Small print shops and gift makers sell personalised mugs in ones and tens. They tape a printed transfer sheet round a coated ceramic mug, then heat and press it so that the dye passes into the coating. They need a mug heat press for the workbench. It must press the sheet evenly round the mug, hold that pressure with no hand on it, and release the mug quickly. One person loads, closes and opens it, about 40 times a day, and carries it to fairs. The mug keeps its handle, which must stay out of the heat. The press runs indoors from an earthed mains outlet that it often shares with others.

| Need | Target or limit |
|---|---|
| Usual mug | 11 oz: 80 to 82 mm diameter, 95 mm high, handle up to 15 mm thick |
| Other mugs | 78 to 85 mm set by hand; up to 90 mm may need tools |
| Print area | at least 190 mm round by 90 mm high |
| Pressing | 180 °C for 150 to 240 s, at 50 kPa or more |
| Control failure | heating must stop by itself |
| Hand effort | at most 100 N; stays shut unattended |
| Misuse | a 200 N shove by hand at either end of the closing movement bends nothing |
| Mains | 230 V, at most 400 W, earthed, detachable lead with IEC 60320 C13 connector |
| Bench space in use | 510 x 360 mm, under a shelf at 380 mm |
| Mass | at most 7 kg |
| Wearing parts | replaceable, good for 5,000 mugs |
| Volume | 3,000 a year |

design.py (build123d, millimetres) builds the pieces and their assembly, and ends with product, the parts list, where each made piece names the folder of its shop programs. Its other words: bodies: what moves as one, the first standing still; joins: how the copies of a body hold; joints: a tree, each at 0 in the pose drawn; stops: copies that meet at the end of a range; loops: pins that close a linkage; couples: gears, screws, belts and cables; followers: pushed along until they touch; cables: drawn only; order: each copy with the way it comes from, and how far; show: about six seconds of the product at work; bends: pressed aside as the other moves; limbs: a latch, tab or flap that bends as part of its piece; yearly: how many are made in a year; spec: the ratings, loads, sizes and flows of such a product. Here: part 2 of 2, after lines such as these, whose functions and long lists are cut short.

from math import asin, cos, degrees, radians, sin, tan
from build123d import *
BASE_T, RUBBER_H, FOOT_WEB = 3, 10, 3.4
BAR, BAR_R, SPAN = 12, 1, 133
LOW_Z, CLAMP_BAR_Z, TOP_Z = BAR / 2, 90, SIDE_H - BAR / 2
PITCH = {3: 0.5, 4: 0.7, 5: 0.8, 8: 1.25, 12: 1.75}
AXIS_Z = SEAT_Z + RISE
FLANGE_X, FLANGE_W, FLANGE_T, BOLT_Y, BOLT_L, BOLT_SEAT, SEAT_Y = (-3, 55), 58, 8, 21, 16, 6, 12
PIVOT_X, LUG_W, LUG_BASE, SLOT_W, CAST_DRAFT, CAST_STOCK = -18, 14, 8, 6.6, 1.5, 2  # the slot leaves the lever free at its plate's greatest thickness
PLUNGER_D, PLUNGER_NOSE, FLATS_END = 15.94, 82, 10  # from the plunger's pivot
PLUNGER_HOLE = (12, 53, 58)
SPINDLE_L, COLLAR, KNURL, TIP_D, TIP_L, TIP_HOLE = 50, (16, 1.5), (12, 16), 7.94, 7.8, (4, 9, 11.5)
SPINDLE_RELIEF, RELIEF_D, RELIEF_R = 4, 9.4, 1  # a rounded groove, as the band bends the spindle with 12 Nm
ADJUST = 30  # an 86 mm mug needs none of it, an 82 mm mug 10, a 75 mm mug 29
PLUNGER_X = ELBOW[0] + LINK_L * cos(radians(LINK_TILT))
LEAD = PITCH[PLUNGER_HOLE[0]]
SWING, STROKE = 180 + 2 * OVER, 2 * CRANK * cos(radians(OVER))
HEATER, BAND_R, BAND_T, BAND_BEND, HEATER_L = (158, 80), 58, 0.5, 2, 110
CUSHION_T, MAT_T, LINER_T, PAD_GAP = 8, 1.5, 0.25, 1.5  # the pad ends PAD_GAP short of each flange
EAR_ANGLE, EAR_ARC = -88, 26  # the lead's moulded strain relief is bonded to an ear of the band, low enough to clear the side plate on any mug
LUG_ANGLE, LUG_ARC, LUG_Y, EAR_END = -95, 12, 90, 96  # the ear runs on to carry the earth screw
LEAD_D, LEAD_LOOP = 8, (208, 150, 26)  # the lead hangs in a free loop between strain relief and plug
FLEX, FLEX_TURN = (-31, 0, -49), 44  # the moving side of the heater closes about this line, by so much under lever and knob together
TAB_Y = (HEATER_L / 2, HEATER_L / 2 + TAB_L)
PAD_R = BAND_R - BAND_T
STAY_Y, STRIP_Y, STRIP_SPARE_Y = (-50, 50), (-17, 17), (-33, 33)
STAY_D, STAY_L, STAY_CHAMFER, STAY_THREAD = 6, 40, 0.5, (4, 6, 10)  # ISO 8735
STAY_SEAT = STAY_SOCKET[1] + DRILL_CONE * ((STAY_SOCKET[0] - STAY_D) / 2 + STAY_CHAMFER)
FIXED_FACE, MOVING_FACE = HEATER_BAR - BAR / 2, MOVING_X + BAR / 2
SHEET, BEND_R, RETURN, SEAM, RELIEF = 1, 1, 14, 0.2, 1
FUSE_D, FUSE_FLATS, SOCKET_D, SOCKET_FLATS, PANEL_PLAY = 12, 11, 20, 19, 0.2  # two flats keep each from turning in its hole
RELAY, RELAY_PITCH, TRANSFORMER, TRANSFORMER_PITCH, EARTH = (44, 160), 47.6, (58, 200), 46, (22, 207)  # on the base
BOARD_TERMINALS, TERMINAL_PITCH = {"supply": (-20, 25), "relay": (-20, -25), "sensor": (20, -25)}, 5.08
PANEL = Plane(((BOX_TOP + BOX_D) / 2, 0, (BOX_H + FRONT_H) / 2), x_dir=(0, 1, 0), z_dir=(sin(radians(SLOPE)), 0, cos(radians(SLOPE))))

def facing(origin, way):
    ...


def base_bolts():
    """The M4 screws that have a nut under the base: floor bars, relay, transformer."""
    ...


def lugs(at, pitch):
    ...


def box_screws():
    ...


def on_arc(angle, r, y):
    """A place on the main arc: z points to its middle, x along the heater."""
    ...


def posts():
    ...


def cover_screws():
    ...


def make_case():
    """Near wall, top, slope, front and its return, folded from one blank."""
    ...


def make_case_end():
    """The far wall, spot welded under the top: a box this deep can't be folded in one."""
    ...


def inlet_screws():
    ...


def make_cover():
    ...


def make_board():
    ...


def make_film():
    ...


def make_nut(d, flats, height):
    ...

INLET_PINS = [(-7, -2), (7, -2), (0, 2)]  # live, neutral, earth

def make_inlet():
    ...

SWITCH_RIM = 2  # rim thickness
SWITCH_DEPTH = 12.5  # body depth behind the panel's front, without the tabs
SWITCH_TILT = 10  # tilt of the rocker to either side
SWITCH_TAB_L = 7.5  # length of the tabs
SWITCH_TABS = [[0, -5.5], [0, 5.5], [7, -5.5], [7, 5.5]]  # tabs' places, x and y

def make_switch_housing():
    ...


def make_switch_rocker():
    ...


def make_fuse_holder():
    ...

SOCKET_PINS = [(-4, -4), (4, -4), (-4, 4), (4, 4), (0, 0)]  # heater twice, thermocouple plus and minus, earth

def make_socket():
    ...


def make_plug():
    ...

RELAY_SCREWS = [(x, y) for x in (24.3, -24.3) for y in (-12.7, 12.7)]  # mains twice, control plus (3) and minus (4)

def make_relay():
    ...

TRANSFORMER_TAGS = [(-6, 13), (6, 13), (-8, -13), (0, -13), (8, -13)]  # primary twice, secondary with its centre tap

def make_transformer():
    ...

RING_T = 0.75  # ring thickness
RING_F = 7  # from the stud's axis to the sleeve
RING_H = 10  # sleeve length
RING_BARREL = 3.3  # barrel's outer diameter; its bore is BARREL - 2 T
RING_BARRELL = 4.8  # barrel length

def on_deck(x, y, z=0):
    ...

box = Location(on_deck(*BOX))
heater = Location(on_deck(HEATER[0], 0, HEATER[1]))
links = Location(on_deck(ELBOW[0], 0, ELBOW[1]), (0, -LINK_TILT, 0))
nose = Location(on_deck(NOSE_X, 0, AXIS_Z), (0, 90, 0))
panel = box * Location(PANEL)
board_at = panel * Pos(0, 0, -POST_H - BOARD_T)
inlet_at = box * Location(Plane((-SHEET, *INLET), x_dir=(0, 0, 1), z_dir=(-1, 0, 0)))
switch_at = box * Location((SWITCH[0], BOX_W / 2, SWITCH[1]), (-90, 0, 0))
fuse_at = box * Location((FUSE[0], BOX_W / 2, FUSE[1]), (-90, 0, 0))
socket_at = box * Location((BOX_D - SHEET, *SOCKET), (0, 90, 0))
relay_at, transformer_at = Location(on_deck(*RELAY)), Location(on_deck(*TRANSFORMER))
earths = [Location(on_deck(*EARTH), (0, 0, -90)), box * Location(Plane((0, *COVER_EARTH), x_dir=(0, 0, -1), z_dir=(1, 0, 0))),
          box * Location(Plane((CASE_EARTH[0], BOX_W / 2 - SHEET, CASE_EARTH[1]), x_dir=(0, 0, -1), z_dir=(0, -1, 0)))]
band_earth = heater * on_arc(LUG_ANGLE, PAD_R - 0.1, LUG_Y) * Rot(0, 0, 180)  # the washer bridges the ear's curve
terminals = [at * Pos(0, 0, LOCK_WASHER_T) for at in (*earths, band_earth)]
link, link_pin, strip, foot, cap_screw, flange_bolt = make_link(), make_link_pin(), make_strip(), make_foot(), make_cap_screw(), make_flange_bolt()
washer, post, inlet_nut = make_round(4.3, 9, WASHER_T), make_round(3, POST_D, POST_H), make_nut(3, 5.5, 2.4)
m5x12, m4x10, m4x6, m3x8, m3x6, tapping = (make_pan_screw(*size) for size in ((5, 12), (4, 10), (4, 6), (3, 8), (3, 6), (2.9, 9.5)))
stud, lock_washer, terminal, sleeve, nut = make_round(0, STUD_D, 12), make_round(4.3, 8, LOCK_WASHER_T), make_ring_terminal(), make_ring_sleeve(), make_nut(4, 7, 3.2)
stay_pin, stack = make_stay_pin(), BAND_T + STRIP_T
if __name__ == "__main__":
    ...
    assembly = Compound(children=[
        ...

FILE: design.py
        Location(on_deck(MOVING_FACE + BAND_T, 0, AXIS_Z), (0, 0, 180)) * strip,  # Strip-2
        *[facing(on_deck(FIXED_FACE + BAR - STAY_SEAT, y, TOP_Z), (-1, 0, 0)) * stay_pin for y in STAY_Y],  # Stay pin
        *[facing(on_deck(FIXED_FACE - stack, y, TOP_Z), (-1, 0, 0)) * m4x10 for y in STAY_Y + STRIP_Y],  # Strip screw

        *[facing(on_deck(MOVING_FACE + stack, y, AXIS_Z), (1, 0, 0)) * m4x10 for y in STAY_Y + STRIP_Y],  # Strip screw
        box * make_case(),  # Case-1
        box * make_case_end(),  # Case end-1
        *[facing((x, y, RUBBER_H), (0, 0, -1)) * tapping for x, y in box_screws()],  # Case screw
        box * Location(Plane.YZ.offset(-SHEET)) * make_cover(),  # Cover-1
        *[box * facing((-SHEET, y, z), (-1, 0, 0)) * tapping for y, z in cover_screws()],  # Case screw
        inlet_at * make_inlet(),  # Mains inlet-1
        *[box * facing((-SHEET - 3, y, z), (-1, 0, 0)) * m3x8 for y, z in inlet_screws()],  # Small screw
        *[box * facing((0, y, z), (1, 0, 0)) * inlet_nut for y, z in inlet_screws()],  # Inlet nut
        *[panel * Location((x, y, 0), (180, 0, 0)) * post for x, y in posts()],  # Standoff
        board_at * make_board(),  # Control board-1
        *[board_at * Location((x, y, 0), (180, 0, 0)) * m3x8 for x, y in posts()],  # Small screw
        panel * make_film(),  # Panel film-1
        switch_at * make_switch_housing(),  # Switch-1
        switch_at * make_switch_rocker(),  # Rocker-1
        fuse_at * make_fuse_holder(),  # Fuse holder-1
        fuse_at * Pos(0, 0, -SHEET - 3) * make_nut(FUSE_D, 15, 3),  # Fuse holder nut-1
        socket_at * make_socket(),  # Heater socket-1
        socket_at * Pos(0, 0, SHEET) * make_nut(SOCKET_D, 23, 2),  # Socket nut-1
        socket_at * make_plug(),  # Heater plug-1
        relay_at * make_relay(),  # Relay-1
        *[Location(on_deck(x, y, 3)) * m4x10 for x, y in lugs(RELAY, RELAY_PITCH)],  # Deck screw
        transformer_at * make_transformer(),  # Transformer-1
        *[Location(on_deck(x, y, 1)) * m4x10 for x, y in lugs(TRANSFORMER, TRANSFORMER_PITCH)],  # Deck screw
        *[facing((x, y, RUBBER_H), (0, 0, -1)) * nut for x, y in base_bolts()],  # Base nut
        *[at * Pos(0, 0, -sheet) * stud for at, sheet in zip(earths, (BASE_T, SHEET, SHEET))],  # Earth stud
        heater * on_arc(LUG_ANGLE, BAND_R, LUG_Y) * Rot(180, 0, 0) * m4x6,  # Earth screw-1
        *[at * lock_washer for at in (*earths, band_earth)],  # Lock washer
        *[at * terminal for at in terminals[:3]],  # Earth terminal
        *[at * sleeve for at in terminals[:3]],  # Terminal sleeve
        terminals[3] * terminal,  # Band terminal-1
        *[at * Pos(0, 0, RING_T) * nut for at in terminals],  # Earth nut
    ])


def made(name, material, finish, **more):
    return {name: {"folder": name.lower().replace(" ", "_"), "material": material, "finish": finish, **more}}


def bought(name, finish, material, grams, **more):
    return {"bought": name, "finish": finish, "material": material, "grams": grams, **more}


def thread(male, d, pitch, z0, z1):
    return [{"male": male, "d": d, "pitch": pitch, "from": [0, 0, z0], "to": [0, 0, z1]}]


def copies(name, first, last):
    return [f"{name}-{k}" for k in range(first, last + 1)]


def put(names, way, travel=30, **more):
    return {"put": names.split(", ") if isinstance(names, str) else names, "from": way, "travel": travel, **more}


def lead(place, x, y, z, way=(0, 0, -1)):
    """Where a wire leaves a terminal, and its direction."""
    return (place * Pos(x, y, z)).position, (place * Pos(*way)).position - place.position


def wire(colour, start, end, d=2):
    return {"d": d, "finish": f"{colour} plastic", "through": [["frame", *start], ["frame", end[0], -end[1]]]}


X, Y, Z = Vector(1, 0, 0), Vector(0, 1, 0), Vector(0, 0, 1)
BLACK, ALUMINIUM, STEEL, STRONG_STEEL = "#38383c paint", "aluminium 6061-T6", "mild steel S235", "structural steel S355"
MAT = "silicone heating mat 230 V 300 W with type K thermocouple, thermal fuse 240 C on the winding, and 5-core silicone lead in a moulded strain relief"
SWITCH_NAME = "lit rocker switch 21 x 24, cut-out 19.2 x 22, 2-pole, 6 A, 230 V"
SOCKET_NAME = "round panel socket M20 x 1 with flats, 5 female contacts, 250 V 7 A"
FUSE_NAME = "panel fuse holder M12 with flats, with fuse 5 x 20, T 3.15 A 250 V"
inlet_l, inlet_n, inlet_e = (lead(inlet_at, x, y, -24) for x, y in INLET_PINS)
switch_l, switch_n, switched_l, switched_n = (lead(switch_at, x, y, -SWITCH_DEPTH - SWITCH_TAB_L) for x, y in SWITCH_TABS)
fuse_in, fuse_out = (lead(fuse_at, x, 0, -28) for x in (-3, 3))
socket = [lead(socket_at, x, y, -13.5) for x, y in SOCKET_PINS]
relay = [lead(relay_at, x, y, 17.5, Z) for x, y in RELAY_SCREWS]
winding = [lead(transformer_at, x, y, 31, Z) for x, y in TRANSFORMER_TAGS]
# Each terminal from its pin 1 on, which is the plus of relay (red) and sensor (green); they stand on the board's back
pads = {name: [lead(board_at, x + k * TERMINAL_PITCH, y, 0) for k in ((-1, 0, 1) if name == "supply" else (0.5, -0.5))] for name, (x, y) in BOARD_TERMINALS.items()}
base_e, cover_e, case_e = (lead(at, RING_F + RING_H, 0, RING_BARREL / 2, X) for at in terminals[:3])
band_e = lead(terminals[3], RING_F + RING_BARRELL - 0.8, 0, RING_BARREL / 2, X)
tab_end, tab_e = (lead(heater * on_arc(angle, PAD_R, TAB_Y[1]), 0, 0, z, X) for angle, z in ((EAR_ANGLE + 6, (CUSHION_T + MAT_T) / 2), (LUG_ANGLE, RING_BARREL)))
ear_up = lead(band_earth, 0, 0, 0, Z)[1]

product = {
    "name": "Mug heat press",
    "yearly": 3000,
    "pieces": {
        **made("Base", STEEL, BLACK), **made("Side plate", STRONG_STEEL, BLACK),
        **made("Floor bar", ALUMINIUM, BLACK), **made("Tie bar", ALUMINIUM, BLACK), **made("Clamp bar", STRONG_STEEL, BLACK),
        **made("Heater bar", ALUMINIUM, BLACK), **made("Stay bar", ALUMINIUM, BLACK), **made("Moving bar", STRONG_STEEL, BLACK),
        **made("Clamp body", "ductile iron", "black paint"),
        **made("Lever", STRONG_STEEL, "zinc steel"), **made("Link", STRONG_STEEL, "zinc steel"),
        **made("Link pin", "cold-heading steel C10C", "zinc steel", set=True),
        **made("Plunger", "free-cutting steel 11SMnPb30", "chrome", threads=thread(False, PLUNGER_HOLE[0], LEAD, PLUNGER_NOSE, PLUNGER_NOSE - PLUNGER_HOLE[1])),
        **made("Spindle", "steel C45", "zinc steel", threads=thread(True, PLUNGER_HOLE[0], LEAD, -SPINDLE_RELIEF, -SPINDLE_L)),
        **made("Grip", "PA6-GF30", "black plastic"), **made("Knob", "bakelite", "black plastic"),
        **made("Band", "stainless spring steel 301", "stainless steel", flexible=True), **made("Strip", "stainless steel 304", "stainless steel"),
        **made("Cushion", "foam", "#d8502c rubber"),  # closed-cell silicone sponge sheet, good to 230 C: no other foam will do
        **made("Case", "steel DC01", BLACK), **made("Case end", "steel DC01", BLACK), **made("Cover", "steel DC01", BLACK),
        **made("Control board", "FR4", "green circuit board"), **made("Panel film", "PET", "clear"),
        "Heating mat": bought(MAT, "#b83a18 rubber", "silicone", 75), "Mat wing": bought(MAT, "#b83a18 rubber", "silicone", 20),
        **made("Liner", "PTFE", "#e6e0d8 plastic", flexible=True),  # film, etched on its back so that the silicone bonds
        "Foot": bought("rubber foot 17 x 10 with steel washer, screw hole M3", "black rubber", "rubber", 3),
        "Foot screw": {"bought": "ISO7045 M3x6"}, "Floor screw": {"bought": "ISO4762 M4x20", "finish": "blackened steel"}, "Side screw": {"bought": "ISO7045 M5x12"},
        "Keeper screw": {"bought": "ISO7045 M4x6"}, "Deck screw": {"bought": "ISO7045 M4x10"}, "Strip screw": {"bought": "ISO7045 M4x10"},
        "Case screw": {"bought": "TAPPING 2.9x9.5"}, "Small screw": {"bought": "ISO7045 M3x8"}, "Inlet nut": {"bought": "ISO4032 M3"}, "Washer": {"bought": "ISO7089 M4"},
        "Standoff": {"bought": "STANDOFF M3x10"}, "Earth stud": {"bought": "STUD M4x12"}, "Earth nut": {"bought": "ISO4032 M4"}, "Earth screw": {"bought": "ISO7045 M4x6"},
        "Base nut": {"bought": "ISO4032 M4"},
        "Stay pin": bought("dowel pin with internal thread M4, ISO 8735, 6 x 40", "steel", "steel, hardened", 8, threads=thread(False, 4, PITCH[4], 0, -STAY_THREAD[1])),
        "Pivot rivet": bought("semi-tubular rivet 6 x 18, oval head, steel, grips 14", "zinc steel", "steel", 4.3, set=True),
        "Clamp bolt": bought("hex flange bolt M8 x 16, 12 across flats, indented head, class 8.8", "zinc steel", "steel, class 8.8", 13, threads=thread(True, 8, PITCH[8], 0, -BOLT_L)),
        "Lock washer": bought("serrated lock washer M4, DIN 6798 A", "zinc steel", "spring steel", 0.15),
        "Mains inlet": bought("IEC appliance inlet C14, 10 A, screwed, shrouded, 4.8 mm tabs", "black plastic", "pa6", 12),
        "Switch": bought(SWITCH_NAME, "black plastic", "pa66", 5.2), "Rocker": bought(SWITCH_NAME, "red plastic", "pc", 1.8),
        "Fuse holder": bought(FUSE_NAME, "black plastic", "bakelite", 7, threads=thread(True, FUSE_D, 1, 0, -9)),
        "Fuse holder nut": bought(FUSE_NAME, "black plastic", "pa66", 1, threads=thread(False, FUSE_D, 1, 0, 3)),
        "Heater socket": bought(SOCKET_NAME, "nickel", "zinc alloy, phenolic insert", 20, threads=thread(True, SOCKET_D, 1, 0, 13)),
        "Socket nut": bought(SOCKET_NAME, "nickel", "brass", 2.4, threads=thread(False, SOCKET_D, 1, 0, 2)),
        "Heater plug": bought("round cable plug M20 x 1 with cable clamp, 5 pins, 250 V 7 A", "nickel", "zinc alloy, phenolic insert", 40, threads=thread(False, SOCKET_D, 1, 4.5, 13)),
        "Relay": bought("solid state relay 10 A, 24 to 380 V AC, control 3 to 32 V DC", "white plastic", "potted plastic on an aluminium base", 103),
        "Transformer": bought("chassis transformer 230 V to 7.5-0-7.5 V, 3 VA, with thermal fuse", "yellow tape", "iron and copper wire", 130),
        "Earth terminal": bought("crimp ring terminal M4, red, 0.5-1.5 mm2", "tin", "copper, tinned", 0.6),
        "Terminal sleeve": bought("crimp ring terminal M4, red, 0.5-1.5 mm2", "red plastic", "pvc", 0.1),
        "Band terminal": bought("bare crimp ring terminal M4, 0.5-1.5 mm2", "nickel", "copper, nickel plated", 0.6),
    },
    "bodies": {
        "frame": ["Base-1"],
        "lever": ["Lever-1", "Grip-1"],
        "links": ["Link-1", "Link-2", "Link pin-1", "Link pin-2"],
        "plunger": ["Plunger-1"],
        "knob": ["Spindle-1", "Knob-1", "Washer-1", "Keeper screw-1"],
        "bar": ["Moving bar-1", "Strip-2", *copies("Strip screw", 5, 8)],
        "rocker": ["Rocker-1"],
    },

    "joins": [
        ["Grip-1", "Lever-1", "overmould"], ["Knob-1", "Spindle-1", "overmould"],
        *[[pin, link, "stake"] for pin in copies("Link pin", 1, 2) for link in copies("Link", 1, 2)],
        *[[post, "Case-1", "press"] for post in copies("Standoff", 1, 4)],  # standoffs and studs are self-clinching: the sheet flows into their grooves
        *[[stud, sheet, "press"] for stud, sheet in zip(copies("Earth stud", 1, 3), ("Base-1", "Cover-1", "Case end-1"))],
        ["Case end-1", "Case-1", "weld"],  # spot welds
        ["Switch-1", "Case end-1", "snap"], ["Panel film-1", "Case-1", "glue"],
        ["Keeper screw-1", "Spindle-1", "glue"],  # thread locker
        # high-temperature silicone adhesive, good to 260 C, cured on a mandrel
        *[["Heating mat-1", layer, "glue"] for layer in ("Liner-1", "Cushion-1", "Band-1")], *[["Cushion-1", layer, "glue"] for layer in ("Mat wing-1", "Band-1")],
    ],

    "joints": [
        {"name": "lever", "type": "hinge", "on": "frame", "moves": "lever", "at": on_deck(PIVOT_X, 0, AXIS_Z), "axis": Y, "range": [0, SWING]},
        {"name": "elbow", "type": "hinge", "on": "lever", "moves": "links", "at": links.position, "axis": Y},
        {"name": "plunger", "type": "slide", "on": "frame", "moves": "plunger", "at": nose.position, "axis": X, "range": [-0.1, STROKE + 0.1]},  # a little further at the dead centres
        # The bar swivels on the spindle and only the band keeps it level; the thread locks itself, and has no stop at the far end, where 16 mm are still engaged
        {"name": "pressure", "type": "slide", "on": "plunger", "moves": "bar", "at": nose.position, "axis": X, "range": [0, ADJUST]},
        {"name": "knob", "type": "hinge", "on": "bar", "moves": "knob", "at": nose.position, "axis": X, "range": [0, 360 * ADJUST / LEAD]},
        {"name": "power", "type": "hinge", "on": "frame", "moves": "rocker", "at": (switch_at * Pos(0, 0, SWITCH_RIM / 2)).position, "axis": -Z, "range": [0, 2 * SWITCH_TILT]},
    ],
    "loops": [{"between": ["links", "plunger"], "at": on_deck(PLUNGER_X, 0, AXIS_Z), "axis": Y}],
    "couples": [{"follows": "pressure", "drive": "knob", "ratio": LEAD / 360, "between": ["Plunger-1", "Spindle-1"]}],
    "stops": [{"joint": "lever", "at": at, "between": ["Lever-1", "Clamp body-1"]} for at in (0, SWING)],
    "limbs": [{"name": name.lower(), "of": f"{name}-1", "box": [[-60, -56, -60], [FLEX[0] - root, 56, 60]], "at": (heater * Pos(FLEX)).position, "axis": Y, "range": [0, FLEX_TURN], "with": carried}
              for name, root, carried in (("Band", 0, []), ("Cushion", 3, ["Mat wing-1"]), ("Liner", 0, []))],
    "followers": [{"joint": name, "between": [name, behind], "toward": -1} for name, behind in (("band", "Moving bar-1"), ("cushion", "band"), ("liner", "Mat wing-1"))],
    "bends": [["band", screw] for screw in copies("Strip screw", 5, 8)],
    "cables": [  # the earth wires are green-yellow, the sensor's green and white pair is type K wire, and sleeved push-on terminals are not drawn
        wire("brown", inlet_l, fuse_in), wire("brown", fuse_out, switch_l), wire("blue", inlet_n, switch_n),
        wire("green", inlet_e, base_e), wire("green", base_e, case_e), wire("green", inlet_e, cover_e), wire("green", case_e, socket[4]),
        {**wire("green", tab_e, band_e), "finish": "green rubber"},  # the earth core of the silicone lead
        wire("brown", switched_l, relay[0]), wire("brown", relay[1], socket[0]), wire("blue", switched_n, socket[1]),
        wire("brown", switched_l, winding[0]), wire("blue", switched_n, winding[1]),
        *[wire("yellow", tag, pad, 1.4) for tag, pad in zip(winding[2:], pads["supply"])],
        *[wire(colour, pad, screw, 1.4) for colour, pad, screw in zip(("red", "black"), pads["relay"], relay[2:])],
        *[wire(colour, pin, pad, 1.4) for colour, pin, pad in zip(("green", "white"), socket[2:4], pads["sensor"])],
        {"d": LEAD_D, "finish": "black rubber", "through": [["frame", *tab_end], ["frame", on_deck(*LEAD_LOOP), Y], ["frame", lead(socket_at, 0, 0, 46)[0], -X]]},
    ],
    # Grip and knob are moulded round their inserts, the pivot rivet is rolled over once it is through, and welds, studs and standoffs come before the powder coat;
    "order": [
        {"put": ["Base-1"]}, put("Earth stud-1", -Z),
        put(copies("Foot", 1, 5), -Z), put(copies("Foot screw", 1, 5), -Z),
        put(copies("Floor bar", 1, 2), Z), put(copies("Floor screw", 1, 4), Z), put(copies("Base nut", 1, 4), -Z),
        put("Side plate-2", Y), put("Side screw-9, Side screw-10", Y),
        put([*copies("Tie bar", 1, 2), *copies("Clamp bar", 1, 2), "Heater bar-1", "Stay bar-1"], Z, 140), put(copies("Side screw", 11, 16), Y),
        put("Side plate-1", -Y), put(copies("Side screw", 1, 8), -Y),
        # The heater is the spare part: its layers are wrapped round a mandrel, cured and tested on the bench
        {"group": "heater", "steps": [
            {"put": ["Liner-1"]}, put("Heating mat-1, Mat wing-1", -Z, 120), put("Cushion-1", -Z, 120), put("Band-1", -Z, 120),
            put("Earth screw-1", -ear_up), put("Lock washer-4", ear_up), put("Band terminal-1", ear_up), put("Earth nut-4", ear_up)]},
        put(copies("Stay pin", 1, 2), X, 50), put("@heater", Y, 140), put("Strip-1", -X, 15), put(copies("Strip screw", 1, 4), -X, 15),
        {"group": "clamp", "steps": [
            {"put": ["Clamp body-1"]}, put("Plunger-1", X, 100),
            {"group": "handle", "steps": [{"put": ["Lever-1"]}, put("Grip-1", -X)]}, put("@handle", Z), put("Pivot rivet-1", -Y),
            put(copies("Link pin", 1, 2), -Y), put("Link-1", -Y), put("Link-2", Y),
            {"group": "adjuster", "steps": [{"put": ["Spindle-1"]}, put("Knob-1", X)]}, put("@adjuster", X, 50),
            put("Moving bar-1", X), put("Washer-1", X), put("Keeper screw-1", X)]},
        put("@clamp", Z, 60), put(copies("Clamp bolt", 1, 4), Z), put("Strip-2", X, 15), put(copies("Strip screw", 5, 8), X, 15),
        put("Relay-1, Transformer-1, Lock washer-1", Z), put(copies("Deck screw", 1, 4), Z), put(copies("Base nut", 5, 8), -Z),
        put("Earth terminal-1, Terminal sleeve-1", Z), put("Earth nut-1", Z),
        {"group": "box", "steps": [
            {"put": ["Case-1"]}, put("Case end-1", Y), put("Earth stud-3", Y), put(copies("Standoff", 1, 4), PANEL.z_dir), put("Panel film-1", PANEL.z_dir),
            put("Lock washer-3", -Y), put("Earth terminal-3, Terminal sleeve-3", -Y), put("Earth nut-3", -Y),
            put("Control board-1", -PANEL.z_dir, path=[-5 * PANEL.z_dir, -12 * X, -130 * Z]), put(copies("Small screw", 3, 6), -PANEL.z_dir, 12),
            put("Switch-1, Rocker-1", Y), put("Fuse holder-1", Y), put("Fuse holder nut-1", -Y),
            put("Heater socket-1", -X), put("Socket nut-1", X)]},
        put("@box", X, path=[40 * Z]), put(copies("Case screw", 1, 6), -Z),
        {"group": "back", "steps": [{"put": ["Cover-1"]}, put("Mains inlet-1", -X), put(copies("Small screw", 1, 2), -X), put(copies("Inlet nut", 1, 2), X),
                                    put("Earth stud-2", -X), put("Lock washer-2", X), put("Earth terminal-2, Terminal sleeve-2", X), put("Earth nut-2", X)]},
        put("@back", -X), put(copies("Case screw", 7, 10), -X), put("Heater plug-1", X, 20),
    ],
    "spec": {"size": [None, 340, 150], "volts": 230, "watts": 300, "hot": {"Heating mat-1": 200, "Mat wing-1": 200},
             "work": [{"drive": "lever", "by": "hand", "out": "plunger", "travel": 37, "newtons": 600}],
             "loads": [{"on": "Moving bar-1", "newtons": 600, "way": -X}, {"on": "Heater bar-1", "newtons": 600, "way": X}, {"joint": "lever", "newtons": 200}]},
    "show": [{"move": {"power": 2 * SWITCH_TILT}, "seconds": 0.5}, {"move": {"knob": 720}, "seconds": 1}, {"move": {"lever": SWING}, "seconds": 1.5},
             {"light": True, "seconds": 1.8}, {"move": {"lever": 0}, "seconds": 1.2}],
}
